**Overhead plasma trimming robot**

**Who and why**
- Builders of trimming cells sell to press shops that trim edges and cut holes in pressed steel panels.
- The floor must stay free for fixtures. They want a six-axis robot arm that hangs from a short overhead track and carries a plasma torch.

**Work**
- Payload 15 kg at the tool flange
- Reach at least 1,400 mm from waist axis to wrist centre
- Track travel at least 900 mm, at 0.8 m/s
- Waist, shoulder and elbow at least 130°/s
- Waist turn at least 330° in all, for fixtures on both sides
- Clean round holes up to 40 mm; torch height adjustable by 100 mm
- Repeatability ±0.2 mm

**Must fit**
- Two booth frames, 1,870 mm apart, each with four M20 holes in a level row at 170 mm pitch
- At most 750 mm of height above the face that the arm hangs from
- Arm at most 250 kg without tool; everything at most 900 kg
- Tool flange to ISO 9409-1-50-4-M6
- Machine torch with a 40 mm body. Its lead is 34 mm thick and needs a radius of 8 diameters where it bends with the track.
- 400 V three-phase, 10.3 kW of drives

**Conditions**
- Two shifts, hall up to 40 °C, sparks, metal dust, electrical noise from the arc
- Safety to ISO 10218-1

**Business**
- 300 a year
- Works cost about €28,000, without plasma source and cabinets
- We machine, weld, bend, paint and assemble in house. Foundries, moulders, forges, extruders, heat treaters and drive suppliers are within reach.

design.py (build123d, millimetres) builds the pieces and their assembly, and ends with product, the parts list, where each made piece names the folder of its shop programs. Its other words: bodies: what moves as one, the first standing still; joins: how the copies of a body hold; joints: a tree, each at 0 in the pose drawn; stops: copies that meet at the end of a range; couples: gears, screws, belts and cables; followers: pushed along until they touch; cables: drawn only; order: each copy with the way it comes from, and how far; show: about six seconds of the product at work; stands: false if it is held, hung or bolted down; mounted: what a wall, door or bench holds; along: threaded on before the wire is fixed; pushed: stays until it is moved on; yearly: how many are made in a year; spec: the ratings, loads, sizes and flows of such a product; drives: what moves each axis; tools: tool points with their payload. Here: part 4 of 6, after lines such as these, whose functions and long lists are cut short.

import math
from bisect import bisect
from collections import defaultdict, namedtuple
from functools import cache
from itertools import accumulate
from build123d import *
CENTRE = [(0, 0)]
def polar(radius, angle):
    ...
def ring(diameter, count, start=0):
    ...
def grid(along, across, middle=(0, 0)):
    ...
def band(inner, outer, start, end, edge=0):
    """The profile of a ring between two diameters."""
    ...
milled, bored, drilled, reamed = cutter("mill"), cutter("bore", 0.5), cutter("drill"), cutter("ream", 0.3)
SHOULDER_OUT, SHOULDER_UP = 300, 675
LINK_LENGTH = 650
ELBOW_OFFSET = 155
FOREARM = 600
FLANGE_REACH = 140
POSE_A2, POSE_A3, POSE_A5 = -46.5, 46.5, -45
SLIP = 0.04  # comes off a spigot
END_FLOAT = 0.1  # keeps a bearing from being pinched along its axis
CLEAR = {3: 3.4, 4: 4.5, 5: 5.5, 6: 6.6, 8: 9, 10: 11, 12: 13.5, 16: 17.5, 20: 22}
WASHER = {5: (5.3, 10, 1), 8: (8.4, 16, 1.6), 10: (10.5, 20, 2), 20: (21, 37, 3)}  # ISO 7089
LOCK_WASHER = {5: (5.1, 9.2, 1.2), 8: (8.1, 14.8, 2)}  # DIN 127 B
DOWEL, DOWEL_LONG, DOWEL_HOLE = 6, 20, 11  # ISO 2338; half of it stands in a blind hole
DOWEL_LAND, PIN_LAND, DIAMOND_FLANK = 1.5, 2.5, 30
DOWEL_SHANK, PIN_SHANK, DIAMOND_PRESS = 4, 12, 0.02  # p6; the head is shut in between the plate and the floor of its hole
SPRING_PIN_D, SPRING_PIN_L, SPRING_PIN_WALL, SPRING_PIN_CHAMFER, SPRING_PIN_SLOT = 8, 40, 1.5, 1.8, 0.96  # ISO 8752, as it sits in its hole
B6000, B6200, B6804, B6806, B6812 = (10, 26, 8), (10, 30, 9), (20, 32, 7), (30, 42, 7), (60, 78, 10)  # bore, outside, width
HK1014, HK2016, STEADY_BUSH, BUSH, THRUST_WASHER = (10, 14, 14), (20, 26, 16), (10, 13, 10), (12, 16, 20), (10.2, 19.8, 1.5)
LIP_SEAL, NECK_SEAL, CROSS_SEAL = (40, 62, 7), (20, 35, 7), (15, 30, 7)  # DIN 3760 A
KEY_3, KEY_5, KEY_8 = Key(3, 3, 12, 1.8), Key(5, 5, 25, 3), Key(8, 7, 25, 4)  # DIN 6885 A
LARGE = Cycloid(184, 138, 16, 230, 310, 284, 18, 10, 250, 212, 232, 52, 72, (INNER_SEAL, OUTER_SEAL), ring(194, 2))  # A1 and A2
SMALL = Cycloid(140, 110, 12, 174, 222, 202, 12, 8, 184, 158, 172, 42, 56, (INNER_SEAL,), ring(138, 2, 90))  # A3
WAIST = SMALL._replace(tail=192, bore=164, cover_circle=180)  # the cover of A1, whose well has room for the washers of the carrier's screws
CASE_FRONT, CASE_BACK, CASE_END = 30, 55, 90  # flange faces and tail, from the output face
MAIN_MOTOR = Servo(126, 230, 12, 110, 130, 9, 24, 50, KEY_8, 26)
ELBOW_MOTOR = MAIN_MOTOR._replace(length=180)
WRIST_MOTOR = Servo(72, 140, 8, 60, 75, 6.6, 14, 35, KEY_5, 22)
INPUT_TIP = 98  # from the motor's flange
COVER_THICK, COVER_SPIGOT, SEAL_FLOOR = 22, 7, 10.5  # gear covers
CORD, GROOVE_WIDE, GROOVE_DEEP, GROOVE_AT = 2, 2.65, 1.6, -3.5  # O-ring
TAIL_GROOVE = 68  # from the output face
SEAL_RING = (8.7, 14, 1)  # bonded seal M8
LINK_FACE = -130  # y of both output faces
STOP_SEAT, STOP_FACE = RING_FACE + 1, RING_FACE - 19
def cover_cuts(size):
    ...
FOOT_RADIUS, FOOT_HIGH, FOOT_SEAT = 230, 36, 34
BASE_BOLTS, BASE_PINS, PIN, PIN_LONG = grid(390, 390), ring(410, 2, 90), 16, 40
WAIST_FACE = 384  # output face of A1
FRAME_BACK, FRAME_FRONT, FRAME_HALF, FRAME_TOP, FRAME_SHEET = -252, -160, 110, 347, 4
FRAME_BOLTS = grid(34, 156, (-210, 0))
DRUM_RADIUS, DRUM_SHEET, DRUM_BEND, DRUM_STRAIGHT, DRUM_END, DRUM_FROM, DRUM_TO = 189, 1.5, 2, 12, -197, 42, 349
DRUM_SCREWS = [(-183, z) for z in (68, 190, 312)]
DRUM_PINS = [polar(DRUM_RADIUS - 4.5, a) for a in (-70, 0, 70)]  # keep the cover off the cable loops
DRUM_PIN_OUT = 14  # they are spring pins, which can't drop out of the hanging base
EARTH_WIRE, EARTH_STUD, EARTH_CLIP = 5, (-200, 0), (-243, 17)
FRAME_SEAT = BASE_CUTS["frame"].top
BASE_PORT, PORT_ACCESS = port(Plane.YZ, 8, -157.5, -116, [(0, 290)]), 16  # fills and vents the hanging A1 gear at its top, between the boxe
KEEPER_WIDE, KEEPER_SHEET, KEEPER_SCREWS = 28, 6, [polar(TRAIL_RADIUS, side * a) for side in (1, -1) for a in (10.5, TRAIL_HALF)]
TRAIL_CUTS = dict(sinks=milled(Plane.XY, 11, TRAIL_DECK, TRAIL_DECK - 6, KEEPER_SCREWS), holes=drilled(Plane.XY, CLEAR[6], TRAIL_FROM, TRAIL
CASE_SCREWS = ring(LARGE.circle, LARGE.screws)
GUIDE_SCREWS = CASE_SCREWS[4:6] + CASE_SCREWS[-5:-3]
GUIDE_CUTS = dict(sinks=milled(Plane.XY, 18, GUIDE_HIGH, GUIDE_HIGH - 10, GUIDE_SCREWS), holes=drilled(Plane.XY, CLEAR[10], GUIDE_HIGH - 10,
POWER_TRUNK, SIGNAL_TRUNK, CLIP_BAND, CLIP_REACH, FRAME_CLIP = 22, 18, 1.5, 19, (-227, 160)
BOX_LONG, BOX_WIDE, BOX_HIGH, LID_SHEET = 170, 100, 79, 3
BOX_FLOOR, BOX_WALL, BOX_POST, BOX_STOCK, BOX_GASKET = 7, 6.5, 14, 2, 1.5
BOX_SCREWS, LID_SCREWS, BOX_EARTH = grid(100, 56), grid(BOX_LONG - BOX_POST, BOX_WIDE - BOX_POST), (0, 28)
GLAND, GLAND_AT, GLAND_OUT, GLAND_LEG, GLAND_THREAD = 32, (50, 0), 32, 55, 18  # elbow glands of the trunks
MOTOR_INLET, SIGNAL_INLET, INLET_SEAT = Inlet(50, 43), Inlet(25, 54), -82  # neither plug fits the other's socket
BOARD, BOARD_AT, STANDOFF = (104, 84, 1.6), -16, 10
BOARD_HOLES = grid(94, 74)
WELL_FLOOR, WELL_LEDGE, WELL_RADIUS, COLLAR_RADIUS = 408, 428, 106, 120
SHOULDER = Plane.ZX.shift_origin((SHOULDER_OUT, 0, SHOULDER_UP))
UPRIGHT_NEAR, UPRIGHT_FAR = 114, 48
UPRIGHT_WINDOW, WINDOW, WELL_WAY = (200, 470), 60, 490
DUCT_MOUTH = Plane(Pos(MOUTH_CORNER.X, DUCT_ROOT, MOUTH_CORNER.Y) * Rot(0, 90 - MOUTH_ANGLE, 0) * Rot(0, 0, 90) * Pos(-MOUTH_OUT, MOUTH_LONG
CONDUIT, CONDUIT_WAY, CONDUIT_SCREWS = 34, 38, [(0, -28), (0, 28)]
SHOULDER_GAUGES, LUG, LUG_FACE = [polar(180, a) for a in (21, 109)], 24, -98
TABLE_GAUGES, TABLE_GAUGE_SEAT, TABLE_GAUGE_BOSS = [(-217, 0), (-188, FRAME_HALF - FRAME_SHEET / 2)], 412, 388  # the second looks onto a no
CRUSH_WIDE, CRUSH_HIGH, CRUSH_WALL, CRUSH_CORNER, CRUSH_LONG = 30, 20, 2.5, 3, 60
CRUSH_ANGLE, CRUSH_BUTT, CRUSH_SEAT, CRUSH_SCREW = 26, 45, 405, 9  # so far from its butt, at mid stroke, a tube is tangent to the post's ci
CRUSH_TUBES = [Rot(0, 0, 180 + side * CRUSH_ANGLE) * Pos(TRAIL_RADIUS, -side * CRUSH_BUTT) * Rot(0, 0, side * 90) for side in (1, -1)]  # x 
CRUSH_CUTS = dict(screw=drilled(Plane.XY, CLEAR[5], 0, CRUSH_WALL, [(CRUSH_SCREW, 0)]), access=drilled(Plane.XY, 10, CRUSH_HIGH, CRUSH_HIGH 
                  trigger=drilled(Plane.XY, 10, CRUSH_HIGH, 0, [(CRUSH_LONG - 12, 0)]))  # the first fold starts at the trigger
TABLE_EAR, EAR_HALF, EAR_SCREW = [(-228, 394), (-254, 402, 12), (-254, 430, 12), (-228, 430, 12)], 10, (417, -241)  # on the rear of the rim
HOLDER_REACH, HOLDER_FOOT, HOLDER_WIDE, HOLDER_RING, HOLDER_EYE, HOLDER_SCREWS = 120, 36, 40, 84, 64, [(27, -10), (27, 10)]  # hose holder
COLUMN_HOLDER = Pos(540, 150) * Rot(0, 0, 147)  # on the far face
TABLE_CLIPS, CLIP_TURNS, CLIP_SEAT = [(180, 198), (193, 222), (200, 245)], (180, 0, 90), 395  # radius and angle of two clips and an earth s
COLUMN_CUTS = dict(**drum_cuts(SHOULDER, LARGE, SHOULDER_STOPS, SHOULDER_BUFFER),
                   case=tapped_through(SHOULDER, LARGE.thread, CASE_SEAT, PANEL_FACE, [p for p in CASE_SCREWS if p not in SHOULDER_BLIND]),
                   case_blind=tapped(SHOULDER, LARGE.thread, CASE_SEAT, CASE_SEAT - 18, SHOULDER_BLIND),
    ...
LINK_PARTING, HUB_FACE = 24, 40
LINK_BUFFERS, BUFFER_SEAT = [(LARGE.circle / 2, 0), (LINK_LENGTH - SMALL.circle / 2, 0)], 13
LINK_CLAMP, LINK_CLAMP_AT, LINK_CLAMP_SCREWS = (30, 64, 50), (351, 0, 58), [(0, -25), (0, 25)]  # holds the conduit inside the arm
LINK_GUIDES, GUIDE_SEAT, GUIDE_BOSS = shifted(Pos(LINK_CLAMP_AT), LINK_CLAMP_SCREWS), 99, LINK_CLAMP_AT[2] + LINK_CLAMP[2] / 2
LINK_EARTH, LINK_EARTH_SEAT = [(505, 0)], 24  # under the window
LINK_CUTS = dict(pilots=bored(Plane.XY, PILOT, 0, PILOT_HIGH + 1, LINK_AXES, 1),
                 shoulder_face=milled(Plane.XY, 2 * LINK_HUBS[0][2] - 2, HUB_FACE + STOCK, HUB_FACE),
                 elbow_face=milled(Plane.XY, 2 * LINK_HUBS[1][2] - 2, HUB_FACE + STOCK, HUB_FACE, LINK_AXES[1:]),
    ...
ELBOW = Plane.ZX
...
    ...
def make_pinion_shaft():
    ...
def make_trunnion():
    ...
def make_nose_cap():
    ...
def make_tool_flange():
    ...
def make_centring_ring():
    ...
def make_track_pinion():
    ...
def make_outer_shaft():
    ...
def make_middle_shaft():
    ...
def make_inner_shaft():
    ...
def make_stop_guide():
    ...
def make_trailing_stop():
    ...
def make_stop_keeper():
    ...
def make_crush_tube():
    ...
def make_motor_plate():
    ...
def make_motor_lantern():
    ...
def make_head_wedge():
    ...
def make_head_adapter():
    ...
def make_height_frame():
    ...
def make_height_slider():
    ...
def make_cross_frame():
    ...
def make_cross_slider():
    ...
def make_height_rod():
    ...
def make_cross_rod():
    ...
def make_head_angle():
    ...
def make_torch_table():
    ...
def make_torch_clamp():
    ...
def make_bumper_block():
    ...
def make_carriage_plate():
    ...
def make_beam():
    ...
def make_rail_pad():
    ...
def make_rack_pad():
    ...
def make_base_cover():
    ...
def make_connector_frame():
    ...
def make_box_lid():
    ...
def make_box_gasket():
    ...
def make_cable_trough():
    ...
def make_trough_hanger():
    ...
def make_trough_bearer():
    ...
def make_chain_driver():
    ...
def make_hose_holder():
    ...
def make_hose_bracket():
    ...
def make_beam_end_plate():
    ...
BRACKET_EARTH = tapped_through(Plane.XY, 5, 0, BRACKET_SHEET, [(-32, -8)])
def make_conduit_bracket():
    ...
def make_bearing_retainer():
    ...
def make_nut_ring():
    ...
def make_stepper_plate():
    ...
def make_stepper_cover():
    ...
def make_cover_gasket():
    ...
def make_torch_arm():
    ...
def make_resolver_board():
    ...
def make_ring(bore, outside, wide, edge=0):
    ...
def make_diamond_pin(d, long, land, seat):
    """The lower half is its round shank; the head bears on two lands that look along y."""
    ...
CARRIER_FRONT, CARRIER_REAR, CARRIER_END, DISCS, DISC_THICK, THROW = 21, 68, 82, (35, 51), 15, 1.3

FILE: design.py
def make_coupling():
    step = INNER_FROM - COUPLING_FROM
    with BuildPart() as sleeve:
        turn([(WRIST_MOTOR.shaft / 2, 0), (13, 0, -0.5), (13, COUPLING_LONG, -0.5), (INNER_STUB / 2, COUPLING_LONG, -1), (INNER_STUB / 2, step), (10, step), (10, 18), (WRIST_MOTOR.shaft / 2, 18)])
        for z in (19.5, 22.5, 25.5):  # folds of the bellows
            turn(band(21.6, 27, z, z + 1.5), mode=Mode.SUBTRACT)
        keyway(KEY_5, WRIST_MOTOR.shaft, 0, step)
        keyway(KEY_3, INNER_STUB, step, COUPLING_LONG)
        rods(Plane.ZX, [(COUPLING_SCREW, 0)], 4, 0, 13, Mode.SUBTRACT)
        rods(Plane.ZY, [(COUPLING_LOCK, 0)], 4, 0, 13, Mode.SUBTRACT)
    return sleeve.part


# ======================================================================================== bought parts of the head
def make_slide_motor(size):
    with BuildPart() as motor:
        extrude(outline([(*p, -4.5) for p in grid(NEMA_17, NEMA_17)]), -size.motor)
        rods(Plane.XY, CENTRE, NEMA_PILOT, 0, 2)
        block((NEMA_17 / 2, NEMA_17 / 2 + 6), (-8, 8), (1 - size.motor, 10 - size.motor))  # socket
        rods(Plane.XY, NEMA_SCREWS, 3, -4.5, 0, Mode.SUBTRACT)
        rods(Plane.XY, CENTRE, 8.1, 4 - size.motor, 2, Mode.SUBTRACT)
    return motor.part


def make_lead_screw(size):
    with BuildPart() as screw:
        turn(band(0, 8, 4.2 - size.motor, size.screw, 0.8))
    return screw.part


def make_lead_nut():
    with BuildPart() as nut:
        turn([(4.05, -3.5), (11, -3.5), (11, 0), (5.1, 0), (5.1, 10), (4.05, 10)])
        rods(Plane.XY, NUT_SCREWS, 3.5, -3.5, 0, Mode.SUBTRACT)
    return nut.part


def make_head_socket():
    with BuildPart() as housing:
        extrude(outline([(*p, 6) for p in grid(130, 74)]), 5)
        extrude(outline([(*p, 6) for p in grid(126, 46)]), 46)
        for side in (1, -1):  # locking levers
            block((-52, 52), (side * 23, side * 26), (36, 44))
        extrude(outline([(*p, 3) for p in grid(116, 36)], Plane.XY.offset(5)), 36, mode=Mode.SUBTRACT)
        rods(Plane.XY, HOOD_SCREWS, CLEAR[5], 0, 5, Mode.SUBTRACT)
    return housing.part


def make_head_hood():
    with BuildPart() as hood:
        loft([outline([(*p, 8) for p in grid(long, wide, (shift, 0))], Plane.XY.offset(z)) for long, wide, shift, z in ((122, 46, 0, 46), (120, 46, 0, 66), (108, 44, -2, 110), (84, 40, -3, 148))])
        for place in HOOD_GLANDS:
            turn([(0, 146), (14, 146), (14, 162), (12, 162), (12, 184), (14, 184, -1), (14, HOOD_HIGH, -3), (0, HOOD_HIGH)], at=place)
        extrude(outline([(*p, 4) for p in grid(96, 36)], Plane.XY.offset(46)), 60, mode=Mode.SUBTRACT)
    return hood.part


def make_collision_sensor():
    with BuildPart() as sensor:
        turn([(0, TABLE_TO), (32, TABLE_TO, -1), (32, TABLE_TO + 34), (29, TABLE_TO + 42), (0, TABLE_TO + 42)], at=(SENSOR_AT, 0))
        block((SENSOR_AT - 4, SENSOR_AT + 30), (-TONGUE_HALF, TONGUE_HALF), (TABLE_TO + 36, TABLE_TO + 64))
        machine(milled(Plane.XY, 10, TABLE_TO + 42, TABLE_TO + 11, SENSOR_SCREWS), drilled(Plane.XY, CLEAR[5], TABLE_TO + 11, TABLE_TO, SENSOR_SCREWS))
        rods(Plane.XZ, TONGUE_SCREWS, 5, -TONGUE_HALF, TONGUE_HALF, Mode.SUBTRACT)
    return sensor.part


def make_torch_body():
    with BuildPart() as torch:
        turn([(0, TORCH_FROM), (18, TORCH_FROM, -1), (TORCH / 2, TORCH_FROM + 40), (TORCH / 2, TORCH_NOZZLE, -1), (0, TORCH_NOZZLE)])
    return torch.part


def make_torch_nozzle():
    with BuildPart() as nozzle:
        turn([(4, TORCH_NOZZLE), (15, TORCH_NOZZLE), (15, TORCH_NOZZLE + 7), (5, TORCH_TIP), (1, TORCH_TIP)])
    return nozzle.part


# ======================================================================================== bought parts of the track
def rail_outline(play):
    flank, waist = RAIL_HALF + play, 12.5 + play
    half = [(flank, 0), (flank, -9), (waist, -13), (waist, play - 19), (flank, play - 23), (flank, -RAIL_HIGH - play)]
    return half + [(-x, z) for x, z in half[::-1]]


def make_rail():
    with BuildPart() as rail:
        extrude(outline(rail_outline(0), Plane.XZ), RAIL_LONG / 2, both=True)
        machine(milled(Plane.XY, 14, -RAIL_HIGH, -RAIL_SINK, RAIL_SCREWS), drilled(Plane.XY, CLEAR[8], -RAIL_SINK, 0, RAIL_SCREWS))
    return rail.part


def make_guide_block():
    with BuildPart() as carriage:
        block((-50, 50), (-40, 40), (-BLOCK_HIGH, 18 - BLOCK_HIGH))
        block((-34, 34), (-56, 56), (1 - BLOCK_HIGH, -7.5))
        extrude(outline(rail_outline(0.04), Plane.XZ), 60, both=True, mode=Mode.SUBTRACT)
        rods(Plane.XY, BLOCK_SCREWS, 10, -BLOCK_HIGH, 18 - BLOCK_HIGH, Mode.SUBTRACT)
    return carriage.part


def make_rack():
    pitch, lean = math.pi * RACK_MODULE, math.tan(math.radians(20))
    first = (TRACK_DRIVE[1] - RACK_AT) % pitch + (0.5 - RACK_TEETH / 2) * pitch
    teeth = [(x, first + k * pitch + side * (pitch / 4 - x * lean)) for k in range(RACK_TEETH) for x, side in ((-1.25 * RACK_MODULE, -1), (RACK_MODULE, -1), (RACK_MODULE, 1), (-1.25 * RACK_MODULE, 1))]
    with BuildPart() as rack:
        extrude(outline([*teeth, (RACK_BACK, teeth[-1][1]), (RACK_BACK, teeth[0][1])]), -RAIL_HIGH)
        machine(milled(Plane.XY, 14, -RAIL_HIGH, -RAIL_SINK, RACK_SCREWS), drilled(Plane.XY, CLEAR[8], -RAIL_SINK, 0, RACK_SCREWS))
    return rack.part


def make_absorber_body():
    with BuildPart() as body:
        turn(band(0, ABSORBER, -ABSORBER_LONG, 0, 1))
        rods(Plane.XY, CENTRE, 8 + SLIP, -ABSORBER_STROKE - 20, 0, Mode.SUBTRACT)
    return body.part


def make_absorber_rod():
    with BuildPart() as rod:
        turn([(0, -20), (4, -20), (4, ABSORBER_STROKE), (10, ABSORBER_STROKE), (10, ABSORBER_STROKE + ABSORBER_BUTTON, 2), (0, ABSORBER_STROKE + ABSORBER_BUTTON)])
    return rod.part


def make_chain_end():
    wide, long, high = CHAIN_END
    with BuildPart() as end:
        extrude(outline([(*p, 4) for p in grid(wide, long)]), high)
        for d, x in CHAIN_LINES.values():  # strain relief clamps
            rods(Plane.XZ, [(x, high / 2)], d, -long / 2, long / 2, Mode.SUBTRACT)
        rods(Plane.XY, CHAIN_SCREWS, 6, 0, 12, Mode.SUBTRACT)
    return end.part

def make_track_motor():
    with BuildPart() as motor:
        extrude(outline([(*p, -10) for p in grid(116, 116)]), -12)
        rods(Plane.XY, CENTRE, 110, -100, 0)
        extrude(outline([(*p, -32) for p in grid(110, 110)], Plane.XY.offset(-100)), -170)
        rods(Plane.ZX, [(-245, -16), (-245, 16)], 24, 50, 95)  # power and resolver sockets
        turn(band(0, TRACK_PILOT - SLIP, -1, 6, 0.5))
        rods(Plane.XY, TRACK_SCREWS, CLEAR[8], -12, 0, Mode.SUBTRACT)
        rods(Plane.XY, CENTRE, 35.06, -60.2, 6, Mode.SUBTRACT)
    return motor.part


def make_track_shaft():
    with BuildPart() as shaft:
        turn([(0, -60), (17.5, -60), (17.5, PINION_FROM), (MAIN_MOTOR.shaft / 2, PINION_FROM), (MAIN_MOTOR.shaft / 2, PINION_FROM + PINION_LONG, -1), (0, PINION_FROM + PINION_LONG)])
        keyseat(KEY_8, MAIN_MOTOR.shaft, PINION_FROM + PINION_LONG / 2)
    return shaft.part


WORLD, FLIP = Location(), Rot(180, 0, 0)
MOUNT_HEIGHT = SHOULDER_UP + polar(LINK_LENGTH, POSE_A2)[0] + ELBOW_OFFSET + polar(FLANGE_REACH, POSE_A5)[0] + TORCH_TIP  # over the torch's tip
TRACK = Pos(0, 0, MOUNT_HEIGHT)
BEAM = TRACK * Pos(0, 0, RAIL_SEAT)
ROBOT = TRACK * Rot(0, 180, 0)
UPPER = ROBOT * Pos(SHOULDER_OUT, 0, SHOULDER_UP) * Rot(0, POSE_A2, 0)
LINK = UPPER * Plane.ZX.offset(LINK_FACE).location * FLIP
ARM = UPPER * Pos(0, 0, LINK_LENGTH) * Rot(0, POSE_A3, 0)
FORE = ARM * BARREL.location
FORK = ARM * Pos(FOREARM, 0, ELBOW_OFFSET)
TILT = FORK * Rot(0, 90 + POSE_A5, 0)
FLANGE = TILT * Pos(0, 0, FLANGE_REACH)
HEAD = FLANGE * Rot(0, -WEDGE_ANGLE, 0)
WAIST_GEAR = ROBOT * Pos(0, 0, WAIST_FACE) * FLIP
STOP_GUIDE = ROBOT * Pos(0, 0, WAIST_FACE - CASE_FRONT)
SHOULDER_GEAR = ROBOT * SHOULDER.offset(LINK_FACE).location
ELBOW_GEAR = ARM * ELBOW.offset(LINK_FACE).location * Rot(0, 0, ELBOW_TURN)
COVERS = {"A1": ROBOT * Pos(0, 0, WELL_LEDGE), "A2": SHOULDER_GEAR * Pos(0, 0, CASE_END) * Rot(0, 0, 180), "A3": ELBOW_GEAR * Pos(0, 0, CASE_END) * Rot(0, 0, 90)}
MOTOR_FACE = ARM_REAR - PLATE_THICK
WRIST_AXES = {axis: FORE * Pos(*p) * Rot(0, 0, -90) for axis, p in zip(("A4", "A5", "A6"), WRIST_MOTORS)}
MOTORS = {**{axis: frame * Pos(0, 0, COVER_THICK) for axis, frame in COVERS.items()},
          **{axis: frame * Pos(0, 0, MOTOR_FACE - LANTERN_LONG * (axis == "A6")) * FLIP for axis, frame in WRIST_AXES.items()}}
TILT_SIDE, TWIST_SIDE = (FORK * Plane((0, 0, 0), (0, 0, -side), (0, side, 0)).location for side in (1, -1))  # z leaves the cheek, y points to the elbow
APEX = Pos(0, -FORK_APEX)
TENSIONER = Rot(0, 0, 90) * Pos(*ROLLER_AT, FORK_SIDE)
SLIDES = {"height": HEAD * Plane((ADAPTER_FACE, 0, LIFT_AT), (0, 0, 1), (1, 0, 0)).location, "along": HEAD * Pos(CROSS_AT, 0, ANGLE_UNDER) * Rot(0, 0, 180),
          "across": HEAD * Pos(CROSS_AT, 0, ANGLE_UNDER + STAGE_TOP) * Rot(0, 0, -90)}
HOOD = HEAD * Pos(HOOD_AT, 0, ANGLE_TOP) * FLIP
BRACKET = ARM * ELBOW.offset(BRACKET_FACE).location * BRACKET_MOUTH
MOUTH = ROBOT * DUCT_MOUTH.location
MOTOR_BOX, SIGNAL_BOX = (ROBOT * box.location for box in BOXES)
CARD = SIGNAL_BOX * Pos(BOARD_AT, 0, BOX_FLOOR + STANDOFF)
INLETS = {inlet: box * Plane((INLET_SEAT, 0, inlet.up), (0, 1, 0), (-1, 0, 0)).location for inlet, box in ((MOTOR_INLET, MOTOR_BOX), (SIGNAL_INLET, SIGNAL_BOX))}
TRACK_MOTOR = TRACK * Pos(*TRACK_DRIVE)
CLIPS = {"carriage": [ROBOT * Plane((FRAME_CLIP[0], side * (FRAME_HALF - FRAME_SHEET), FRAME_CLIP[1]), (1, 0, 0), (0, -side, 0)).location for side in (-1, 1)],
         "column": [ROBOT * Rot(0, 0, angle + 180) * Pos(-radius, 0, CLIP_SEAT) * FLIP * Rot(0, 0, turned) for (radius, angle), turned in zip(TABLE_CLIPS, CLIP_TURNS)]}
HOLDERS = {"carriage": TRACK * CARRIAGE_HOLDER * FLIP, "column": ROBOT * Plane.ZX.offset(UPRIGHT_FAR).location * COLUMN_HOLDER, "arm": BRACKET * Pos(0, 0, BRACKET_SHEET) * BRACKET_HOLDER}
EARTHS = {"beam": ("beam", 8, 20, BEAM * Plane((-BEAM_WIDE / 2, *BEAM_EARTH.at[0]), (0, 0, 1), (-1, 0, 0)).location),  # body, screw, seat
          "carriage": ("carriage", 8, 20, TRACK * Pos(*CARRIAGE_EARTH) * FLIP),
          "base": ("carriage", 5, 12, ROBOT * Pos(*EARTH_STUD, FRAME_SEAT) * Rot(0, 0, -75)),
          "box": ("carriage", 5, 8, MOTOR_BOX * Pos(*BOX_EARTH, BOX_FLOOR) * Rot(0, 0, 180)),
          "column": ("column", 5, 12, CLIPS["column"][2]),
          "link": ("link arm", 5, 12, LINK * Pos(*LINK_EARTH[0], LINK_EARTH_SEAT) * Rot(0, 0, 180)),
          "head": ("height slide", 5, 12, HEAD * Pos(*ANGLE_EARTH, ANGLE_TOP) * Rot(0, 0, -90) * FLIP),
          "table": ("across slide", 5, 12, HEAD * Pos(*TABLE_EARTH, TABLE_TO) * Rot(0, 0, 90)),
          "arm": ("arm", 5, 8, BRACKET * Pos(*BRACKET_EARTH.at[0], BRACKET_SHEET) * Rot(0, 0, 90))}

# ======================================================================================== putting it together
PLACES, BODIES, JOINS = defaultdict(list), defaultdict(list), []


def point(frame, *p):
    return [round(c, 3) for c in (frame * Pos(*p)).position]


def heading(frame, way=(0, 0, 1)):
    return [round(c, 6) for c in (frame * Pos(way)).position - frame.position]


def up(z):
    return Pos(0, 0, z)


def down(z):
    return Pos(0, 0, z) * FLIP


def fit(piece, body, *places):
    """Enters copies of a piece on a body, and gives their names."""
    names = [f"{piece}-{len(PLACES[piece]) + k + 1}" for k in range(len(places))]
    PLACES[piece] += places
    BODIES[body] += names
    return names


def join(how, host, *copies):
    JOINS.extend([copy, host, how] for copy in copies)


class Bench:
    """A sub-assembly and its steps. Moves lead from a copy's place outward, in its own frame; a plain number runs along z."""

    def __init__(self, name):
        self.name, self.steps = name, []

    def step(self, copies, frame, *moves):
        moves = [Vector(move) if isinstance(move, tuple) else Vector(0, 0, move) for move in moves]
        way = {"from": heading(frame, moves[0].normalized()), "travel": moves[0].length} if len(moves) == 1 else {"path": [heading(frame, move) for move in moves]}
        self.steps.append({"put": copies, **(way if moves else {})})
        return copies

    def put(self, piece, body, place, *moves):
        return self.step(fit(piece, body, place), place, *moves)[0]

    def several(self, piece, body, frame, at, seat, *moves):
        places = [frame * Pos(*p) * seat for p in at]
        return self.step(fit(piece, body, *places), places[0], *moves)

    def take(self, other, frame, *moves):
        self.steps.append({"group": other.name, "steps": other.steps})
        self.step(["@" + other.name], frame, *moves)

    def screws(self, thread, length, body, frame, at, seat, washer=False, beside=5):
        if washer:
            self.several(f"Washer M{thread}", body, frame, at, seat, max(20, beside))
            seat = seat * up(WASHER[thread][2])
        return self.several(f"Screw M{thread}x{length}", body, frame, at, seat, length + beside)

    def set_screws(self, length, body, frame, z, tip, pair=False, travel=14):
        for plane in (Plane.ZX, Plane.YZ)[:1 + pair]:
            screw = fit(f"Set screw M4x{length}", body, frame * up(z) * plane.offset(tip + length).location)
            self.step(screw, frame, tuple(plane.z_dir * travel))

    def plugs(self, piece, body, frame, *ports):
        for cut in ports:
            self.several(piece, body, frame * cut.plane.location, cut.at, (up if cut.top > cut.bottom else down)(cut.top), 20)

    def dowels(self, host, body, frame, at, seat, kinds=("Dowel pin", "Diamond pin"), long=DOWEL_LONG):
        """A round pin, and a diamond pin if there are two."""
        line = Vector(at[-1]) - Vector(at[0])
        for piece, p in zip(kinds, at):
            join("press", host, self.put(piece, body, frame * Pos(*p) * Rot(0, 0, math.degrees(math.atan2(line.Y, line.X))) * seat * up(-long / 2), long / 2 + 20))

    def key(self, key, body, frame, shaft, middle):
        self.put(f"Key {key.wide}x{key.high}x{key.long}", body, frame * Pos(shaft / 2 - key.sunk, 0, middle), (15, 0, 0))

    def bearing(self, number, shaft, housing, place, move):
        """shaft and housing: the body of each ring, and the copy that it is pressed on or into."""
        rings = [fit(f"Bearing {number} {side} ring", body, place)[0] for side, (body, seat) in (("inner", shaft), ("outer", housing))]
        for copy, (body, seat) in zip(self.step(rings, place, move), (shaft, housing)):
            if seat:
                join("press", seat, copy)


def motor_bench(axis, kind, size, body):
    """A servo motor with the key in its shaft."""
    bench, frame, rotor = Bench(f"{axis} motor"), MOTORS[axis], f"{axis} rotor"
    bench.step([fit(f"{kind} motor {part}", rotor if part == "rotor" else body, frame)[0] for part in ("housing", "stator", "brake", "resolver", "rotor")], frame)
    bench.key(size.key, rotor, frame, size.shaft, -0.57 * size.reach)
    return bench


def reducer(kind, size, case_body, case, carrier_body, carrier):
    return [*fit(f"{kind} reducer case", case_body, case), *fit(f"{kind} reducer bearing", case_body, *(case * up(z) for z in (CARRIER_FRONT + CARRIER_REAR - CARRIER_END, CARRIER_REAR))),
            *fit(f"{kind} reducer carrier", carrier_body, carrier), *fit(f"{kind} reducer disc", carrier_body, *(carrier * Pos(way * THROW, 0, z) for z, way in zip(DISCS, (1, -1)))),
            *fit(f"{kind} reducer crank", carrier_body, *(carrier * Pos(*p) for p in ring(2 * size.crank, 3)))]


def fit_face_seal(bench, kind, body, frame):
    """The O-ring in a reducer's output face: outside the screws at A1, whose heads stand in the oil; between pilot and screws at A2 and A3."""
    bench.put(f"{kind} face O-ring", body, frame * up(GROOVE_DEEP / 2), -60)


def fit_main_motor(bench, axis, body, cover_kind, gear_kind, kind, size):
    """Gear cover with its seals, then the motor with the reducer's input gear on its shaft."""
    frame, cover, sizes, rotor = COVERS[axis], Bench(f"{axis} gear cover"), {"Waist": WAIST, "Large": LARGE, "Small": SMALL}[cover_kind], f"{axis} rotor"
    lid = cover.put(f"{cover_kind} gear cover", body, frame)
    cover.put(f"{cover_kind} O-ring", body, frame * up(GROOVE_AT), -20)
    join("press", lid, cover.put("Shaft seal", body, frame * down(SEAL_FLOOR + LIP_SEAL[2]), -30))
    cover.plugs("Oil plug", body, frame, cover_cuts(sizes)["plugs"])
    bench.take(cover, frame, 300)
    bench.screws(6, 35, body, frame, cover_cuts(sizes)["holes"].at, up(COVER_THICK))
    motor = motor_bench(axis, kind, size, body)
    motor.put(f"{gear_kind} input gear", rotor, MOTORS[axis], -60)
    motor.put("Bonded seal", rotor, MOTORS[axis] * down(-INPUT_TIP), 20)
    motor.screws(8, 65, rotor, MOTORS[axis], CENTRE, down(-INPUT_TIP - SEAL_RING[2]))
    bench.take(motor, frame, 400)
    bench.screws(8, 25, body, MOTORS[axis], ring(size.circle, 4, 45), up(size.flange), beside=size.length)


def fit_drum(bench, kind, body, frame, cuts):
    """Buffers and gauge cartridges on the face of the shoulder or the elbow."""
    bench.several(f"{kind} buffer", body, frame, cuts["stop_studs"].at, down(STOP_SEAT), 50)
    bench.several("Gauge cartridge", body, frame, cuts["lugs"].at, down(LUG_FACE), 50)


def fit_holder(bench, body):
    seat = HOLDERS[body]
    bench.put("Hose holder", body, seat, 60)
    bench.screws(6, 12, body, seat, HOLDER_SCREWS, up(HOSE_SHEET))
    bench.put("Holder grommet", body, seat * Plane.YZ.location * Pos(0, HOLDER_REACH, HOSE_SHEET), 15)


def fit_chain_end(bench, body, sheet, screw):
    seat = TRACK * CHAIN_ENDS[body]
    bench.put("Chain end", body, seat, 80)
    bench.screws(6, screw, body, seat, CHAIN_SCREWS, down(-sheet))


def fit_earth(bench, name, travel=20):
    body, thread, length, seat = EARTHS[name]
    bench.put(f"Earth lug M{thread}", body, seat, travel)
    bench.put(f"Lock washer M{thread}", body, seat * up(thread / 4), travel)
    bench.screws(thread, length, body, seat, CENTRE, up(thread / 4 + LOCK_WASHER[thread][2]), beside=travel)


def clipped(piece, body):
    """A piece with the clips of both trunk cables on it."""
    bench = Bench(piece.lower())
    bench.put(piece, body, ROBOT)
    for kind, seat in zip(("Power", "Signal"), CLIPS[body]):
        bench.put(f"{kind} clip", body, seat, 20)
        bench.screws(*((5, 10) if body == "column" else (4, 6)), body, seat, CENTRE, up(CLIP_BAND))
    return bench


def fit_box(bench, frame, inlet, shell, socket, nut, plug):
    """A box with its inlet, screwed to the frame, and the gland of its trunk through both."""
    box, seat, way = Bench(shell.lower()), INLETS[inlet], frame * Pos(GLAND_AT)
    box.put(shell, "carriage", frame)
    box.put(socket, "carriage", seat, 30)
    box.put(nut, "carriage", seat * down(INLET_SEAT + BOX_LONG / 2 - BOX_WALL), 25, (0, 90, 0))
    box.put(plug, "carriage", seat, 30)
    bench.take(box, frame, 20, (200, 0, 0))
    bench.screws(4, 12, "carriage", frame, BOX_SCREWS, up(BOX_FLOOR))
    bench.put("Trunk gland", "carriage", way * up(-FRAME_SHEET), -GLAND_THREAD - 2, (120, 0, 0))
    bench.put("Gland nut", "carriage", way * up(BOX_FLOOR), 100)


def fit_lid(bench, frame):
    seat = frame * up(BOX_HIGH + 0.8 * BOX_GASKET)
    bench.put("Box gasket", "carriage", frame * up(BOX_HIGH), 30)
    bench.put("Box lid", "carriage", seat, 30)
    bench.screws(4, 12, "carriage", seat, LID_SCREWS, up(LID_SHEET))


def build_track(bench):
    beam = bench.put("Beam", "beam", BEAM)
    for turned in (0, 180):
        join("weld", beam, bench.put("Beam end plate", "beam", BEAM * Rot(0, 0, turned) * Plane.XZ.offset(BEAM_LONG / 2).location, 40))
    ways = [*(("Rail", BEAM * Pos(x, RAIL_AT), RAIL_SCREWS) for x in RAILS), ("Rack", BEAM * Pos(RACK_LINE, RACK_AT), RACK_SCREWS)]
    join("weld", beam, *(bench.put(f"{piece} pad", "beam", place, -80) for piece, place, holes in ways))
    hangers = [bench.put("Trough hanger", "beam", TRACK * Plane.XZ.offset(-y).location, (0, 60, 0)) for y in HANGERS]
    bearers = [bench.put("Trough bearer", "beam", TRACK * Pos(0, y - HANGER_SHEET / 2, TROUGH_UNDER - BEARER / 2), -60) for y in HANGERS]
    for hanger, bearer in zip(hangers, bearers):
        join("weld", hanger, beam, bearer)
    join("weld", bench.put("Cable trough", "beam", TRACK, 5, (-320, 0, 0)), *bearers)
    fit_chain_end(bench, "beam", TROUGH_SHEET, 12)
    for piece, place, holes in ways:  # each is pushed against its pad's edge
        bench.put(piece, "beam", place, -80)
        bench.screws(8, 30, "beam", place, holes, down(-RAIL_SINK))
    for x, y in sorted(BLOCKS):  # run on over the rails' far ends
        bench.put("Guide block", "carriage", BEAM * Pos(x, y), (0, RAIL_LONG / 2 - y, 0), -100)
    carriage = Bench("carriage")
    plate = carriage.put("Carriage plate", "carriage", TRACK)
    carriage.dowels(plate, "carriage", TRACK, BASE_PINS, down(0), ("Base pin", "Base diamond pin"), PIN_LONG)
    for place in BUMPERS:
        seat = TRACK * place * up(CARRIAGE_THICK)
        carriage.put("Bumper block", "carriage", seat, 50)
        carriage.screws(8, 50, "carriage", seat, BUMPER_SCREWS, up(BUMPER_CUTS["sinks"].bottom))
        axis = seat * up(BUMPER_AXIS) * Plane.XZ.location
        carriage.step([fit(f"Absorber {part}", "carriage", axis * up(ABSORBER_OUT))[0] for part in ("body", "rod")], axis, ABSORBER_LONG)
        carriage.put("Absorber nut", "carriage", axis * up(BUMPER[1] / 2), 60)
    bench.take(carriage, TRACK, -150)
    bench.screws(10, 30, "carriage", TRACK, BLOCK_HOLES, down(BLOCK_SINK))
    drive = Bench("track drive")
    drive.step(fit("Track motor", "carriage", TRACK_MOTOR) + fit("Track motor shaft", "track pinion", TRACK_MOTOR), TRACK_MOTOR)
    drive.key(KEY_8, "track pinion", TRACK_MOTOR, MAIN_MOTOR.shaft, PINION_FROM + PINION_LONG / 2)
    drive.put("Track pinion", "track pinion", TRACK_MOTOR * up(PINION_FROM), 60)
    drive.put("Pinion set screw", "track pinion", TRACK_MOTOR * up(PINION_FROM + PINION_SCREW) * Plane.ZX.offset(MAIN_MOTOR.shaft / 2 + 10).location, 30)
    bench.take(drive, TRACK, -120)
    bench.screws(8, 30, "carriage", TRACK_MOTOR, TRACK_SCREWS, down(-12))
    bench.put("Hose bracket", "carriage", TRACK, -5, (-120, 0, 0), -200)
    bench.screws(8, 20, "carriage", TRACK, HOSE_BOLTS, down(-HOSE_SHEET))
    for y, z, d in HOSE_WAYS:
        bench.put("Hose grommet" if d == HOSE_WAY else "Lead grommet", "carriage", TRACK * Plane.YZ.location * Pos(y, z, HOSE_LEG), 30)
    bench.put("Chain driver", "carriage", TRACK, -20, (500, 0, 0))
    bench.screws(8, 25, "carriage", TRACK, DRIVER_BOLTS, down(-DRIVER_SHEET))
    fit_chain_end(bench, "carriage", DRIVER_SHEET, 16)
    for name in ("beam", "carriage"):
        fit_earth(bench, name)


def build_base(bench):
    base = bench.put("Base", "carriage", ROBOT, 350)
    join("press", base, *bench.several("Cover pin", "carriage", ROBOT, DRUM_PINS, up(FOOT_HIGH + DRUM_PIN_OUT), SPRING_PIN_L))
    bench.plugs("Oil plug", "carriage", ROBOT, BASE_PORT)
    fit_earth(bench, "base")
    relief = ROBOT * Pos(*EARTH_CLIP, FRAME_SEAT) * Rot(0, 0, -90)
    bench.put("Earth clip", "carriage", relief, 20)
    bench.screws(5, 10, "carriage", relief, CENTRE, up(CLIP_BAND))
    bench.screws(20, 60, "carriage", ROBOT, BASE_BOLTS, up(FOOT_SEAT), washer=True)
    fit_holder(bench, "carriage")
    bench.take(clipped("Connector frame", "carriage"), ROBOT, 350)
    bench.screws(8, 20, "carriage", ROBOT, FRAME_BOLTS, up(FRAME_SEAT + FRAME_SHEET), washer=True)
    fit_box(bench, MOTOR_BOX, MOTOR_INLET, "Connector box", "Panel socket", "Socket nut", "Cable plug")
    fit_earth(bench, "box", 90)
    fit_box(bench, SIGNAL_BOX, SIGNAL_INLET, "Signal box", "Signal socket", "Signal socket nut", "Signal plug")
    bench.several("Standoff", "carriage", CARD, BOARD_HOLES, up(-STANDOFF), 100)
    bench.put("Resolver board", "carriage", CARD, 4, (8, 0, 0), 90)
    bench.screws(3, 6, "carriage", CARD, BOARD_HOLES, up(BOARD[2]))
    for frame in (MOTOR_BOX, SIGNAL_BOX):
        fit_lid(bench, frame)
    waist = Bench("A1 reducer")
    waist.step(reducer("Large", LARGE, "carriage", WAIST_GEAR, "column", WAIST_GEAR * Rot(0, 0, 180 / LARGE.count)), WAIST_GEAR)
    waist.put("Base O-ring", "carriage", WAIST_GEAR * up(TAIL_GROOVE), 40)
    fit_face_seal(waist, "Large", "column", WAIST_GEAR)
    bench.take(waist, WAIST_GEAR, -120)
    bench.screws(10, 45, "carriage", STOP_GUIDE, [p for p in CASE_SCREWS if p not in GUIDE_SCREWS], up(0))
    stop = Bench("trailing stop")
    stop.put("Stop guide", "carriage", STOP_GUIDE)
    stop.put("Trailing stop", "trailing stop", STOP_GUIDE, 40)
    stop.put("Stop keeper", "trailing stop", STOP_GUIDE, -40)
    stop.screws(6, 12, "trailing stop", STOP_GUIDE, KEEPER_SCREWS, up(TRAIL_CUTS["sinks"].bottom))
    bench.take(stop, STOP_GUIDE, 80)
    bench.screws(10, 60, "carriage", STOP_GUIDE, GUIDE_SCREWS, up(GUIDE_CUTS["sinks"].bottom))
    bench.put("Base cover", "carriage", ROBOT, 400)
    for seat in (up(FRAME_HALF + DRUM_SHEET), down(-FRAME_HALF - DRUM_SHEET)):
        bench.screws(4, 6, "carriage", ROBOT * Plane.XZ.location, DRUM_SCREWS, seat)


def build_column(bench):
    column = clipped("Rotating column", "column")
    fit_earth(column, "column")
    for seat in (ROBOT * place * down(CRUSH_SEAT) for place in CRUSH_TUBES):
        column.put("Crush tube", "column", seat, 80)
        column.screws(5, 12, "column", seat, CRUSH_CUTS["screw"].at, up(CRUSH_WALL), beside=60)
    column.screws(8, 20, "column", ROBOT * Plane.ZX.location, [EAR_SCREW], down(-EAR_HALF))
    column.put("Window grommet", "column", ROBOT * Plane.ZX.location * Pos(*UPRIGHT_WINDOW[::-1], UPRIGHT_FAR), 30)
    bench.take(column, ROBOT, 100)
    bench.screws(10, 45, "column", ROBOT, COLUMN_CUTS["carrier"].at, up(WELL_FLOOR), washer=True)  # 65 N m: 40 kN a screw, 180 MPa under its washer
    fit_main_motor(bench, "A1", "column", "Waist", "Large", "Main", MAIN_MOTOR)
    bench.several("Gauge cartridge", "column", ROBOT, TABLE_GAUGES, up(TABLE_GAUGE_SEAT), 40)
    bench.put("Conduit fitting", "column", MOUTH, 40)
    bench.screws(6, 16, "column", MOUTH, CONDUIT_SCREWS, up(6))
    fit_drum(bench, "Shoulder", "column", ROBOT * SHOULDER.location, COLUMN_CUTS)
    bench.step(reducer("Large", LARGE, "column", SHOULDER_GEAR, "link arm", LINK * FLIP), SHOULDER_GEAR, 400)
    bench.screws(10, 40, "column", SHOULDER_GEAR, CASE_SCREWS, up(CASE_BACK))
    fit_main_motor(bench, "A2", "column", "Large", "Large", "Main", MAIN_MOTOR)
    fit_holder(bench, "column")
    fit_face_seal(bench, "Small", "link arm", SHOULDER_GEAR)


def build_link(bench):
    link = Bench("link arm")
    link.put("Link arm", "link arm", LINK)
    link.screws(16, 20, "link arm", LINK, LINK_BUFFERS, down(BUFFER_SEAT))  # their heads meet the buffers just beyond the range
    clamp = LINK * Pos(LINK_CLAMP_AT)
    link.put("Conduit clamp", "link arm", clamp, -5, (147, 0, 0), 90)  # in through the window lengthwise, then turned across
    link.steps[-1]["turn"] = {"at": point(clamp, 0, 0, 0), "axis": heading(clamp), "angle": 90}
    link.screws(8, 30, "link arm", LINK, LINK_GUIDES, up(GUIDE_SEAT), washer=True)
    fit_earth(link, "link", 90)
    bench.take(link, LINK, 150)
    bench.screws(10, 60, "link arm", LINK, LINK_CUTS["shoulder"].at, up(HUB_FACE), washer=True)


def build_arm(bench):
    arm = Bench("arm")
    arm.put("Arm housing", "arm", ARM)
    fit_drum(arm, "Elbow", "arm", ARM * ELBOW.location, ARM_CUTS)
    arm.several("Gauge cartridge", "arm", ARM, ARM_GAUGE, up(ARM_GAUGE_SEAT), 40)
    arm.step(reducer("Small", SMALL, "arm", ELBOW_GEAR, "link arm", LINK * Pos(LINK_LENGTH, 0) * FLIP), ELBOW_GEAR, 300)
    arm.screws(8, 40, "arm", ELBOW_GEAR, ring(SMALL.circle, SMALL.screws), up(CASE_BACK))
    fit_main_motor(arm, "A3", "arm", "Small", "Small", "Elbow", ELBOW_MOTOR)
    arm.put("Conduit bracket", "arm", BRACKET, 150)
    arm.screws(8, 20, "arm", BRACKET, BRACKET_HOLES, up(BRACKET_SHEET))
    arm.put("Conduit fitting", "arm", BRACKET * FLIP, 200)
    arm.screws(6, 12, "arm", BRACKET * FLIP, CONDUIT_SCREWS, up(6))
    fit_earth(arm, "arm")
    fit_holder(arm, "arm")
    fit_face_seal(arm, "Small", "link arm", ELBOW_GEAR)
    bench.take(arm, LINK, -400)
    bench.screws(10, 60, "link arm", LINK, LINK_CUTS["elbow"].at, up(HUB_FACE), washer=True)


def wave_unit(kind, housing, output, shaft, frame, turned=0):
    return fit(f"{kind} unit housing", housing, frame) + fit(f"{kind} unit output", output, frame * Rot(0, 0, turned)) + fit(f"{kind} unit input", shaft, frame)

def fit_cross_shaft(bench, housing, body, seat, turned=0):
    """A cross shaft with its seal and its two bearings, shut in by a retainer."""
    shaft, frame = Bench(body), seat * Rot(0, 0, turned)
    copy = shaft.put("Cross shaft", body, frame)
    shaft.bearing(6200, (body, copy), ("fork", None), frame * up(COLLAR_TO), 45)
    join("press", housing, shaft.put("Cross shaft seal", "fork", frame * down(COLLAR_TO), 50))
    shaft.bearing(6000, (body, copy), ("fork", None), frame * up(JOURNAL_FROM), -45)
    shaft.put("Gear spacer", body, frame * up(MITRE_BACK), -30)
    for middle in (GEAR_KEY, PULLEY_KEY):
        shaft.key(KEY_3, body, frame, B6000[0], middle)
    bench.take(shaft, frame, 80)
    bench.put("Bearing retainer", "fork", seat * up(JOURNAL_TO), 40)
    bench.screws(4, 10, "fork", seat, RETAINER_SCREWS, up(JOURNAL_TO + RETAINER_SHEET))


def fit_mitre(bench, kind, body, frame, *moves):
    bench.put(f"{kind} mitre gear", body, frame, SHAFT_TIP - MITRE_BACK - 1, *moves)
    bench.set_screws(4, body, frame, LARGE_SCREW if kind == "Large" else SMALL_SCREW, JOURNAL)


def build_fork():
    fork = Bench("fork")
    casting = fork.put("Fork", "fork", FORK)
    for kind, body, side in (("Large", "A5 cross shaft", TILT_SIDE), ("Small", "A6 cross shaft", TWIST_SIDE)):
        fit_cross_shaft(fork, casting, body, side * APEX)
        fit_mitre(fork, kind, body, side * APEX, (0, 100, 0))
    for seat in RIDGE_SEATS:
        fork.put("Wrist buffer", "fork", FORK * seat.location, 100)
    fork.plugs("Oil plug", "fork", FORK, *FORK_PORTS)
    housing = fork.put("Tilting housing", "hand", TILT, 200)
    fork.plugs("Oil plug", "hand", TILT, *TILT_PORTS)
    fork.step(wave_unit("Tilt", "fork", "hand", "A5 input", TILT_SIDE * down(TILT_FLANGE), POSE_A5), TILT_SIDE, 80)
    fork.screws(4, 16, "fork", TILT_SIDE, TRUNNION_CUTS["holes"].at, up(TILT_FLANGE))
    fork.screws(4, 12, "hand", TILT * Plane.ZX.location, TILT_CUTS["output"].at, down(TILT_CUTS["output"].bottom))
    twist, pinion = Bench("A6 unit"), TILT * Rot(0, 0, 180)
    twist.step(wave_unit("Twist", "hand", "flange", "A6 input", pinion * up(TWIST_SEAT), 180 / WAVE_20.count), TILT)
    shaft = twist.put("Pinion shaft", "A6 input", pinion, -20)
    twist.screws(3, 8, "A6 input", pinion, PINION_HOLES.at, down(PINION_HOLES.bottom))
    twist.bearing(6000, ("A6 input", shaft), ("hand", housing), pinion * up(JOURNAL_FROM), -45)
    twist.put("Gear spacer", "A6 input", pinion * up(MITRE_BACK), -30)
    twist.key(KEY_3, "A6 input", pinion, B6000[0], GEAR_KEY)
    fork.take(twist, TILT, 120)
    fork.put("Nose cap", "hand", TILT, 40)
    fork.screws(3, 20, "hand", TILT, CAP_CUTS["holes"].at, up(CAP_SINK))
    flange = Bench("tool flange")  # its pin is pressed in on an anvil, so that no force goes through the A6 unit's bearing
    join("press", flange.put("Tool flange", "flange", TILT), *flange.several("Flange pin", "flange", FLANGE, ISO_PIN, up(-10), 30))
    fork.take(flange, TILT, 30)
    fork.screws(4, 12, "flange", TILT, FLANGE_CUTS["holes"].at, up(FLANGE_SINK))
    fit_mitre(fork, "Small", "A6 input", pinion, (0, 120, 0))
    fork.bearing(6812, ("fork", None), ("hand", housing), TWIST_SIDE * up(TILT_HALF - B6812[2]), 80)
    side = Bench("trunnion")
    trunnion = side.put("Trunnion", "fork", TWIST_SIDE)
    side.put("Trunnion O-ring", "fork", TWIST_SIDE * up(TRUNNION_GROOVE), -30)
    fit_cross_shaft(side, trunnion, "A6 centre shaft", TWIST_SIDE, POSE_A5)
    fit_mitre(side, "Small", "A6 centre shaft", TWIST_SIDE * Rot(0, 0, POSE_A5))
    fork.take(side, TWIST_SIDE, 100)
    fork.screws(4, 16, "fork", TWIST_SIDE, TRUNNION_CUTS["holes"].at, up(TILT_FLANGE))
    for frame, axis, front, turned in ((TILT_SIDE, "A5", "A5 input", 0), (TWIST_SIDE, "A6", "A6 centre shaft", POSE_A5)):
        for piece, body, place in (("Plain side pulley", f"{axis} cross shaft", frame * APEX * down(SHAFT_END)), ("Side pulley", front, frame * Rot(0, 0, turned) * down(SHAFT_END))):
            fork.put(piece, body, place, -40)
            fork.set_screws(6, body, place, PULLEY_SCREW, JOURNAL)
        fork.put("Side belt", "fork", frame * up(SHAFT_END - PULLEY_MIDDLE) * Rot(0, 0, 90), 40)
        fork.step(fit("Tensioner hub", "fork", frame * TENSIONER) + fit("Tensioner roller", f"{axis} tensioner", frame * TENSIONER * up(0.5)), frame, 40)
        fork.screws(6, 25, "fork", frame * TENSIONER, [(ROLLER_THROW, 0)], up(ROLLER[2] + 1))
        seat = frame * up(FORK_SIDE) * Rot(0, 0, 180)
        fork.put("Cover gasket", "fork", seat, 40)
        fork.put("Wrist cover", "fork", seat * up(0.8 * GASKET), 40)
        fork.screws(4, 20, "fork", seat, COVER_SCREWS, up(0.8 * GASKET + WRIST_COVER_CUTS["sinks"].bottom))
    return fork


def build_wrist(bench):
    wrist, hub, neck, apex = Bench("wrist"), FORE * up(ROLL_INPUT), FORE * up(ROLL_OUTPUT), down(GEAR_CENTRE)
    wrist.step(wave_unit("Roll", "arm", "fork", "outer shaft", FORE * up(ROLL_SEAT)), FORE)
    stub = wrist.put("Shaft hub", "outer shaft", hub, -20)
    wrist.screws(3, 8, "outer shaft", hub, HUB_HOLES.at, down(-HUB_FLANGE))
    tube = wrist.put("Outer shaft", "outer shaft", FORE * up(OUTER_FROM), -40)
    join("press", tube, stub, wrist.put("Needle bearing HK2016", "outer shaft", FORE * up(OUTER_FROM), -30))
    wrist.put("Snap ring WR30", "outer shaft", FORE * up(OUTER_FROM + OUTER_SHOULDER), -50)
    wrist.put("Nut ring", "arm", FORE * up(ROLL_SEAT + WAVE_25.thick), 30)
    wrist.screws(3, 12, "arm", FORE, NUT_RING_HOLES.at, up(ROLL_SEAT + WAVE_25.thick + NUT_RING.bottom))
    sealed = Bench("fork neck")
    collar = sealed.put("Fork neck", "fork", neck)
    join("press", collar, sealed.put("Neck seal", "fork", neck * up(NECK_SEAT - NECK_SEAL[2]), -30))
    wrist.take(sealed, neck, 30)
    wrist.screws(4, 25, "fork", neck, NECK_CUTS["output"].at, up(NECK_FLOOR))
    wrist.put("Neck O-ring", "fork", neck * up(NECK_GROOVE), 30)
    middle, swapped = Bench("middle shaft"), FORE * Rot(0, 0, 90)
    sleeve = middle.put("Middle shaft", "middle shaft", FORE * up(MIDDLE_FROM))
    for end in (up(MIDDLE_FROM), down(MIDDLE_TO)):
        join("press", sleeve, middle.put("Steady bush", "middle shaft", FORE * end * up(STEADY_SEAT - STEADY_BUSH[2]), -STEADY_SEAT - 20),
             middle.put("Needle bearing HK1014", "middle shaft", FORE * end, -30))
    middle.put("Snap ring WR20", "middle shaft", FORE * down(MIDDLE_FROM + MIDDLE_SHOULDER), -40)
    middle.bearing(6804, ("middle shaft", sleeve), ("fork", collar), neck * up(NECK_FLOOR - B6804[2]), 40)
    middle.put("Hollow mitre gear", "middle shaft", swapped * apex, -40)
    middle.set_screws(6, "middle shaft", swapped * apex, DRIVER_SCREW, MIDDLE_SHAFT / 2 - FLAT_DEEP, pair=True)
    wrist.take(middle, FORE, 560)
    inner, centre = Bench("inner shaft"), WRIST_AXES["A6"]
    inner.put("Inner shaft", "A6 rotor", centre * up(INNER_FROM))
    inner.put("Thrust washer", "A6 rotor", FORE * up(MIDDLE_TO), 40)
    inner.key(KEY_3, "A6 rotor", centre * apex, INNER_SHAFT, GEAR_KEY)
    fit_mitre(inner, "Small", "A6 rotor", centre * apex)
    wrist.take(inner, FORE, 580)
    wrist.take(build_fork(), FORE, 80)
    wrist.screws(5, 20, "fork", neck, NECK_SCREWS, down(NECK_FLANGE))
    barrel = wrist.put("Wrist housing", "arm", FORE * up(ARM_NOSE), -560)
    wrist.dowels(barrel, "arm", FORE, WRIST_DOWEL, down(ARM_NOSE))
    wrist.screws(4, 25, "arm", FORE * up(ARM_NOSE), HOUSING_CUTS["unit"].at, down(HOUSING_WEB))
    bench.take(wrist, FORE, 400)
    for y, z in WRIST_SCREWS:
        bench.step(fit("Screw M6x25", "arm", FORE * Pos(y, z) * down(NOSE_BACK)), FORE, -26, (y, z, 0))
    bench.bearing(6806, ("outer shaft", tube), ("arm", "Arm housing-1"), FORE * up(BULKHEAD), -100)
    for piece, body, place, move, shaft, travel in (("Outer shaft pulley", "outer shaft", swapped * down(OUTER_FROM + PULLEY_LONG), 80, OUTER_SHAFT, 130),
                                                    ("Middle shaft pulley", "middle shaft", FORE * up(MIDDLE_FROM), -60, MIDDLE_STUB, 30)):
        bench.put(piece, body, place, move)
        bench.set_screws(6, body, place, PULLEY_SCREW, shaft / 2 - FLAT_DEEP, pair=True, travel=travel)
    bench.plugs("Access plug", "arm", ARM, *PULLEY_PORTS)
    # Between its gear and the coupling, two thrust washers locate the inner shaft on the middle one.
    bench.put("Thrust washer", "A6 rotor", FORE * down(MIDDLE_FROM - END_FLOAT), 40)
    bench.key(KEY_3, "A6 rotor", centre * up(INNER_FROM), *INNER_KEYS[0])
    bench.put("Coupling", "A6 rotor", centre * up(COUPLING_FROM), -40)
    bench.set_screws(6, "A6 rotor", centre * up(COUPLING_FROM), COUPLING_SCREW, INNER_STUB / 2)
    for station, turned in ((ROLL_BELT, 180), (TILT_BELT, 0)):
        bench.put("Rear belt", "arm", FORE * up(station) * Rot(0, 0, turned), -100)
    plate = Bench("motor plate")
    plate.dowels(plate.put("Motor plate", "arm", FORE * up(MOTOR_FACE)), "arm", FORE, PLATE_DOWELS, up(ARM_REAR))
    bench.take(plate, FORE, -80)
    bench.screws(6, 25, "arm", FORE, PLATE_SCREWS, down(MOTOR_FACE))
    bench.put("Motor lantern", "arm", FORE * down(MOTOR_FACE), 60)
    for axis, station in (("A4", ROLL_BELT), ("A5", TILT_BELT), ("A6", None)):
        motor = motor_bench(axis, "Wrist", WRIST_MOTOR, "arm")
        if station:
            place = WRIST_AXES[axis] * up(station - PULLEY_MIDDLE)
            motor.put("Motor pulley", f"{axis} rotor", place, 40)
            motor.set_screws(6, f"{axis} rotor", place, PULLEY_SCREW, WRIST_MOTOR.shaft / 2)
        bench.take(motor, FORE, -200)
        bench.screws(5, 20 if station else 65, "arm", MOTORS[axis], WRIST_MOTOR_SCREWS, up(WRIST_MOTOR.flange), washer=True, beside=WRIST_MOTOR.length)
    bench.put("Set screw M4x6", "A6 rotor", centre * up(COUPLING_FROM + COUPLING_LOCK) * Plane.ZY.offset(WRIST_MOTOR.shaft / 2 + 6).location, 40)
    bench.plugs("Access plug", "arm", FORE * down(MOTOR_FACE), LANTERN_ACCESS)
    bench.plugs("Access plug", "arm", FORE * up(MOTOR_FACE), BELT_PORTS)


def fit_slide(bench, name, kind, size, on):
    """Frame, slider on two rods, and the stepper motor whose shaft is the lead screw."""
    frame, body = SLIDES[name], f"{name} slide"
    ends, seat = frame * Plane.YZ.location, frame * Pos(size.middle, 0)
    near, far = size.middle - size.slider / 2, size.middle + size.slider / 2
    bench.put(f"{kind} frame", on, frame, 80)
    bench.screws(5, 16, on, frame, STAGE_SCREWS, up(STAGE_SINK))
    slider = Bench(body)
    block_copy = slider.put(f"{kind} slider", body, seat)
    for end in (up(near), down(far)):
        join("press", block_copy, *slider.several("Slide bush", body, ends, STAGE_RODS, end, -30))
    axis = ends * Pos(*SCREW_AXIS[0])
    slider.put(f"{kind} nut", body, axis * up(near), -20)
    slider.screws(3, 10, body, axis, NUT_SCREWS, down(near - 3.5))
    bench.take(slider, frame, 80)
    bench.several(f"{kind} rod", on, ends, STAGE_RODS, up(0), -size.length - 10)
    bench.several("Set screw M4x6", on, frame, stage_cuts(size)["locks"].at, up(STAGE_AXIS + ROD / 2 + 6), 30)
    drive, motor = Bench(f"{name} drive"), axis * up(-size.length / 2 - STEPPER_SHEET)
    drive.step(fit(f"{kind} motor", on, motor) + fit(f"{kind} lead screw", f"{name} screw", motor), motor)
    drive.put("Stepper plate", on, motor, size.screw + 10)
    drive.screws(3, 6, on, motor, NEMA_SCREWS, up(STEPPER_SHEET))
    bench.take(drive, motor, -size.screw - 10)  # the screw winds into its nut
    bench.screws(4, 12, on, motor, STEPPER_SCREWS, down(0))


def build_slides():
    head, front = Bench("head"), HEAD * Plane.YZ.location
    head.dowels(head.put("Head adapter", "flange", HEAD), "flange", front, WEDGE_DOWELS, down(WEDGE_FACE))
    fit_slide(head, "height", "Height", LIFT, "flange")
    flank = SLIDES["height"] * Plane.XZ.location
    head.put("Stepper cover", "flange", SLIDES["height"], (-70, 0, 0))
    for way, seat in ((1, up), (-1, down)):
        head.screws(3, 8, "flange", flank, SHROUD_THREADS[0].at, seat(way * (STAGE_WIDE / 2 + SHROUD_SHEET)))
    head.put("Stepper grommet", "flange", flank * Pos(*SHROUD_GROMMET, STAGE_WIDE / 2 + SHROUD_SHEET), 15)
    head.put("Head angle", "height slide", HEAD, (60, 0, 0))
    head.screws(5, 25, "height slide", front, ANGLE_CUTS["slider"].at, up(ANGLE_LEG))
    fit_slide(head, "along", "Cross", CROSS, "height slide")
    fit_slide(head, "across", "Cross", CROSS, "along slide")
    head.put("Head socket", "height slide", HOOD, 60)
    head.screws(5, 16, "height slide", HOOD, HOOD_SCREWS, up(5))
    fit_earth(head, "head")
    head.put("Head hood", "height slide", HOOD, 60)
    body, side = "across slide", HEAD * Plane.XZ.location
    head.put("Torch table", body, HEAD, 30)
    head.screws(5, 16, body, HEAD, TABLE_CUTS["holes"].at, up(TABLE_FROM + STAGE_SINK))
    fit_earth(head, "table")
    head.put("Collision sensor", body, HEAD, 30)
    head.screws(5, 20, body, HEAD, SENSOR_SCREWS, up(TABLE_TO + 11))
    for level, way, seat in ((TONGUE_HALF, 1, up), (-TONGUE_HALF - TORCH_ARM_SHEET, -1, down)):
        head.put("Torch arm", body, side * up(level), way * 60)
        head.screws(5, 12, body, side, TONGUE_SCREWS, seat(way * (TONGUE_HALF + TORCH_ARM_SHEET)))
    clamp = head.put("Torch clamp", body, HEAD, (60, 0, 0))
    for way, seat in ((1, up), (-1, down)):
        head.screws(5, 12, body, side, CLAMP_SCREWS, seat(way * (TONGUE_HALF + TORCH_ARM_SHEET)))
    torch = HEAD * Pos(TORCH_AT, 0)
    join("clamp", clamp, head.step(fit("Torch body", body, torch) + fit("Torch nozzle", body, torch), torch, 200)[0])
    head.screws(5, 25, body, front, CLAMP_PINCH, up(TORCH_AT + CLAMP_EAR))
    return head


def build_head(bench):
    bench.put("Centring ring", "flange", FLANGE * up(-6), 20)
    bench.put("Head wedge", "flange", HEAD, (40, 0, 40))
    bench.screws(6, 25, "flange", FLANGE, ISO_SCREWS, up(WEDGE_PLATE))
    bench.take(build_slides(), HEAD, (60, 0, 0))
    bench.screws(6, 25, "flange", HEAD * Plane.YZ.location, WEDGE_SCREWS, down(WEDGE_SEAT), beside=30)


# Screws are of class 10.9, and every screw and set screw goes in with thread locker.
LINE = Bench("robot")
for build in (build_track, build_base, build_column, build_link, build_arm, build_wrist, build_head):
    build(LINE)


def placed(piece, shape):
    return [place * shape for place in PLACES[piece]]


if __name__ == "__main__":
    assembly = Compound(children=[
        *placed("Beam", make_beam()),  # Beam
        *placed("Beam end plate", make_beam_end_plate()),  # Beam end plate
        *placed("Rail pad", make_rail_pad()),  # Rail pad
        *placed("Rack pad", make_rack_pad()),  # Rack pad
        *placed("Trough hanger", make_trough_hanger()),  # Trough hanger
        *placed("Trough bearer", make_trough_bearer()),  # Trough bearer
        *placed("Cable trough", make_cable_trough()),  # Cable trough
        *placed("Carriage plate", make_carriage_plate()),  # Carriage plate
        *placed("Bumper block", make_bumper_block()),  # Bumper block
        *placed("Track pinion", make_track_pinion()),  # Track pinion
        *placed("Hose bracket", make_hose_bracket()),  # Hose bracket
        *placed("Chain driver", make_chain_driver()),  # Chain driver
        *placed("Hose holder", make_hose_holder()),  # Hose holder
        *placed("Base", make_base()),  # Base
        *placed("Connector frame", make_connector_frame()),  # Connector frame
        *placed("Connector box", make_connector_box()),  # Connector box
        *placed("Signal box", make_signal_box()),  # Signal box
        *placed("Resolver board", make_resolver_board()),  # Resolver board
        *placed("Box lid", make_box_lid()),  # Box lid
        *placed("Box gasket", make_box_gasket()),  # Box gasket
        *placed("Stop guide", make_stop_guide()),  # Stop guide
        *placed("Trailing stop", make_trailing_stop()),  # Trailing stop
        *placed("Stop keeper", make_stop_keeper()),  # Stop keeper
        *placed("Base cover", make_base_cover()),  # Base cover
        *placed("Rotating column", make_rotating_column()),  # Rotating column
        *placed("Crush tube", make_crush_tube()),  # Crush tube
        *placed("Waist gear cover", make_waist_gear_cover()),  # Waist gear cover
        *placed("Small gear cover", make_small_gear_cover()),  # Small gear cover
        *placed("Gauge cartridge", make_gauge_cartridge()),  # Gauge cartridge
        *placed("Large gear cover", make_large_gear_cover()),  # Large gear cover
        *placed("Link arm", make_link_arm()),  # Link arm
        *placed("Arm housing", make_arm_housing()),  # Arm housing
        *placed("Conduit bracket", make_conduit_bracket()),  # Conduit bracket
        *placed("Shaft hub", make_shaft_hub()),  # Shaft hub
        *placed("Outer shaft", make_outer_shaft()),  # Outer shaft
        *placed("Nut ring", make_nut_ring()),  # Nut ring
        *placed("Fork neck", make_fork_neck()),  # Fork neck
        *placed("Middle shaft", make_middle_shaft()),  # Middle shaft
        *placed("Inner shaft", make_inner_shaft()),  # Inner shaft
        *placed("Fork", make_fork()),  # Fork
        *placed("Cross shaft", make_cross_shaft()),  # Cross shaft
        *placed("Bearing retainer", make_bearing_retainer()),  # Bearing retainer
        *placed("Tilting housing", make_tilting_housing()),  # Tilting housing
        *placed("Pinion shaft", make_pinion_shaft()),  # Pinion shaft
        *placed("Nose cap", make_nose_cap()),  # Nose cap
        *placed("Tool flange", make_tool_flange()),  # Tool flange
        *placed("Trunnion", make_trunnion()),  # Trunnion
        *placed("Cover gasket", make_cover_gasket()),  # Cover gasket
        *placed("Wrist cover", make_wrist_cover()),  # Wrist cover
        *placed("Wrist housing", make_wrist_housing()),  # Wrist housing
        *placed("Motor plate", make_motor_plate()),  # Motor plate
        *placed("Motor lantern", make_motor_lantern()),  # Motor lantern
        *placed("Centring ring", make_centring_ring()),  # Centring ring
        *placed("Head wedge", make_head_wedge()),  # Head wedge
        *placed("Head adapter", make_head_adapter()),  # Head adapter
        *placed("Height frame", make_height_frame()),  # Height frame
        *placed("Height slider", make_height_slider()),  # Height slider
        *placed("Height rod", make_height_rod()),  # Height rod
        *placed("Stepper plate", make_stepper_plate()),  # Stepper plate
        *placed("Stepper cover", make_stepper_cover()),  # Stepper cover
        *placed("Head angle", make_head_angle()),  # Head angle
        *placed("Cross frame", make_cross_frame()),  # Cross frame
        *placed("Cross slider", make_cross_slider()),  # Cross slider
        *placed("Cross rod", make_cross_rod()),  # Cross rod
        *placed("Torch table", make_torch_table()),  # Torch table
        *placed("Torch arm", make_torch_arm()),  # Torch arm
        *placed("Torch clamp", make_torch_clamp()),  # Torch clamp
        *placed("Rail", make_rail()),  # Rail
        *placed("Rack", make_rack()),  # Rack
        *placed("Guide block", make_guide_block()),  # Guide block
        *placed("Base pin", make_ring(0, PIN, PIN_LONG, 1)),  # Base pin
        *placed("Base diamond pin", make_diamond_pin(PIN, PIN_LONG, PIN_LAND, PIN_SHANK)),  # Base diamond pin
        *placed("Absorber body", make_absorber_body()),  # Absorber body
        *placed("Absorber rod", make_absorber_rod()),  # Absorber rod
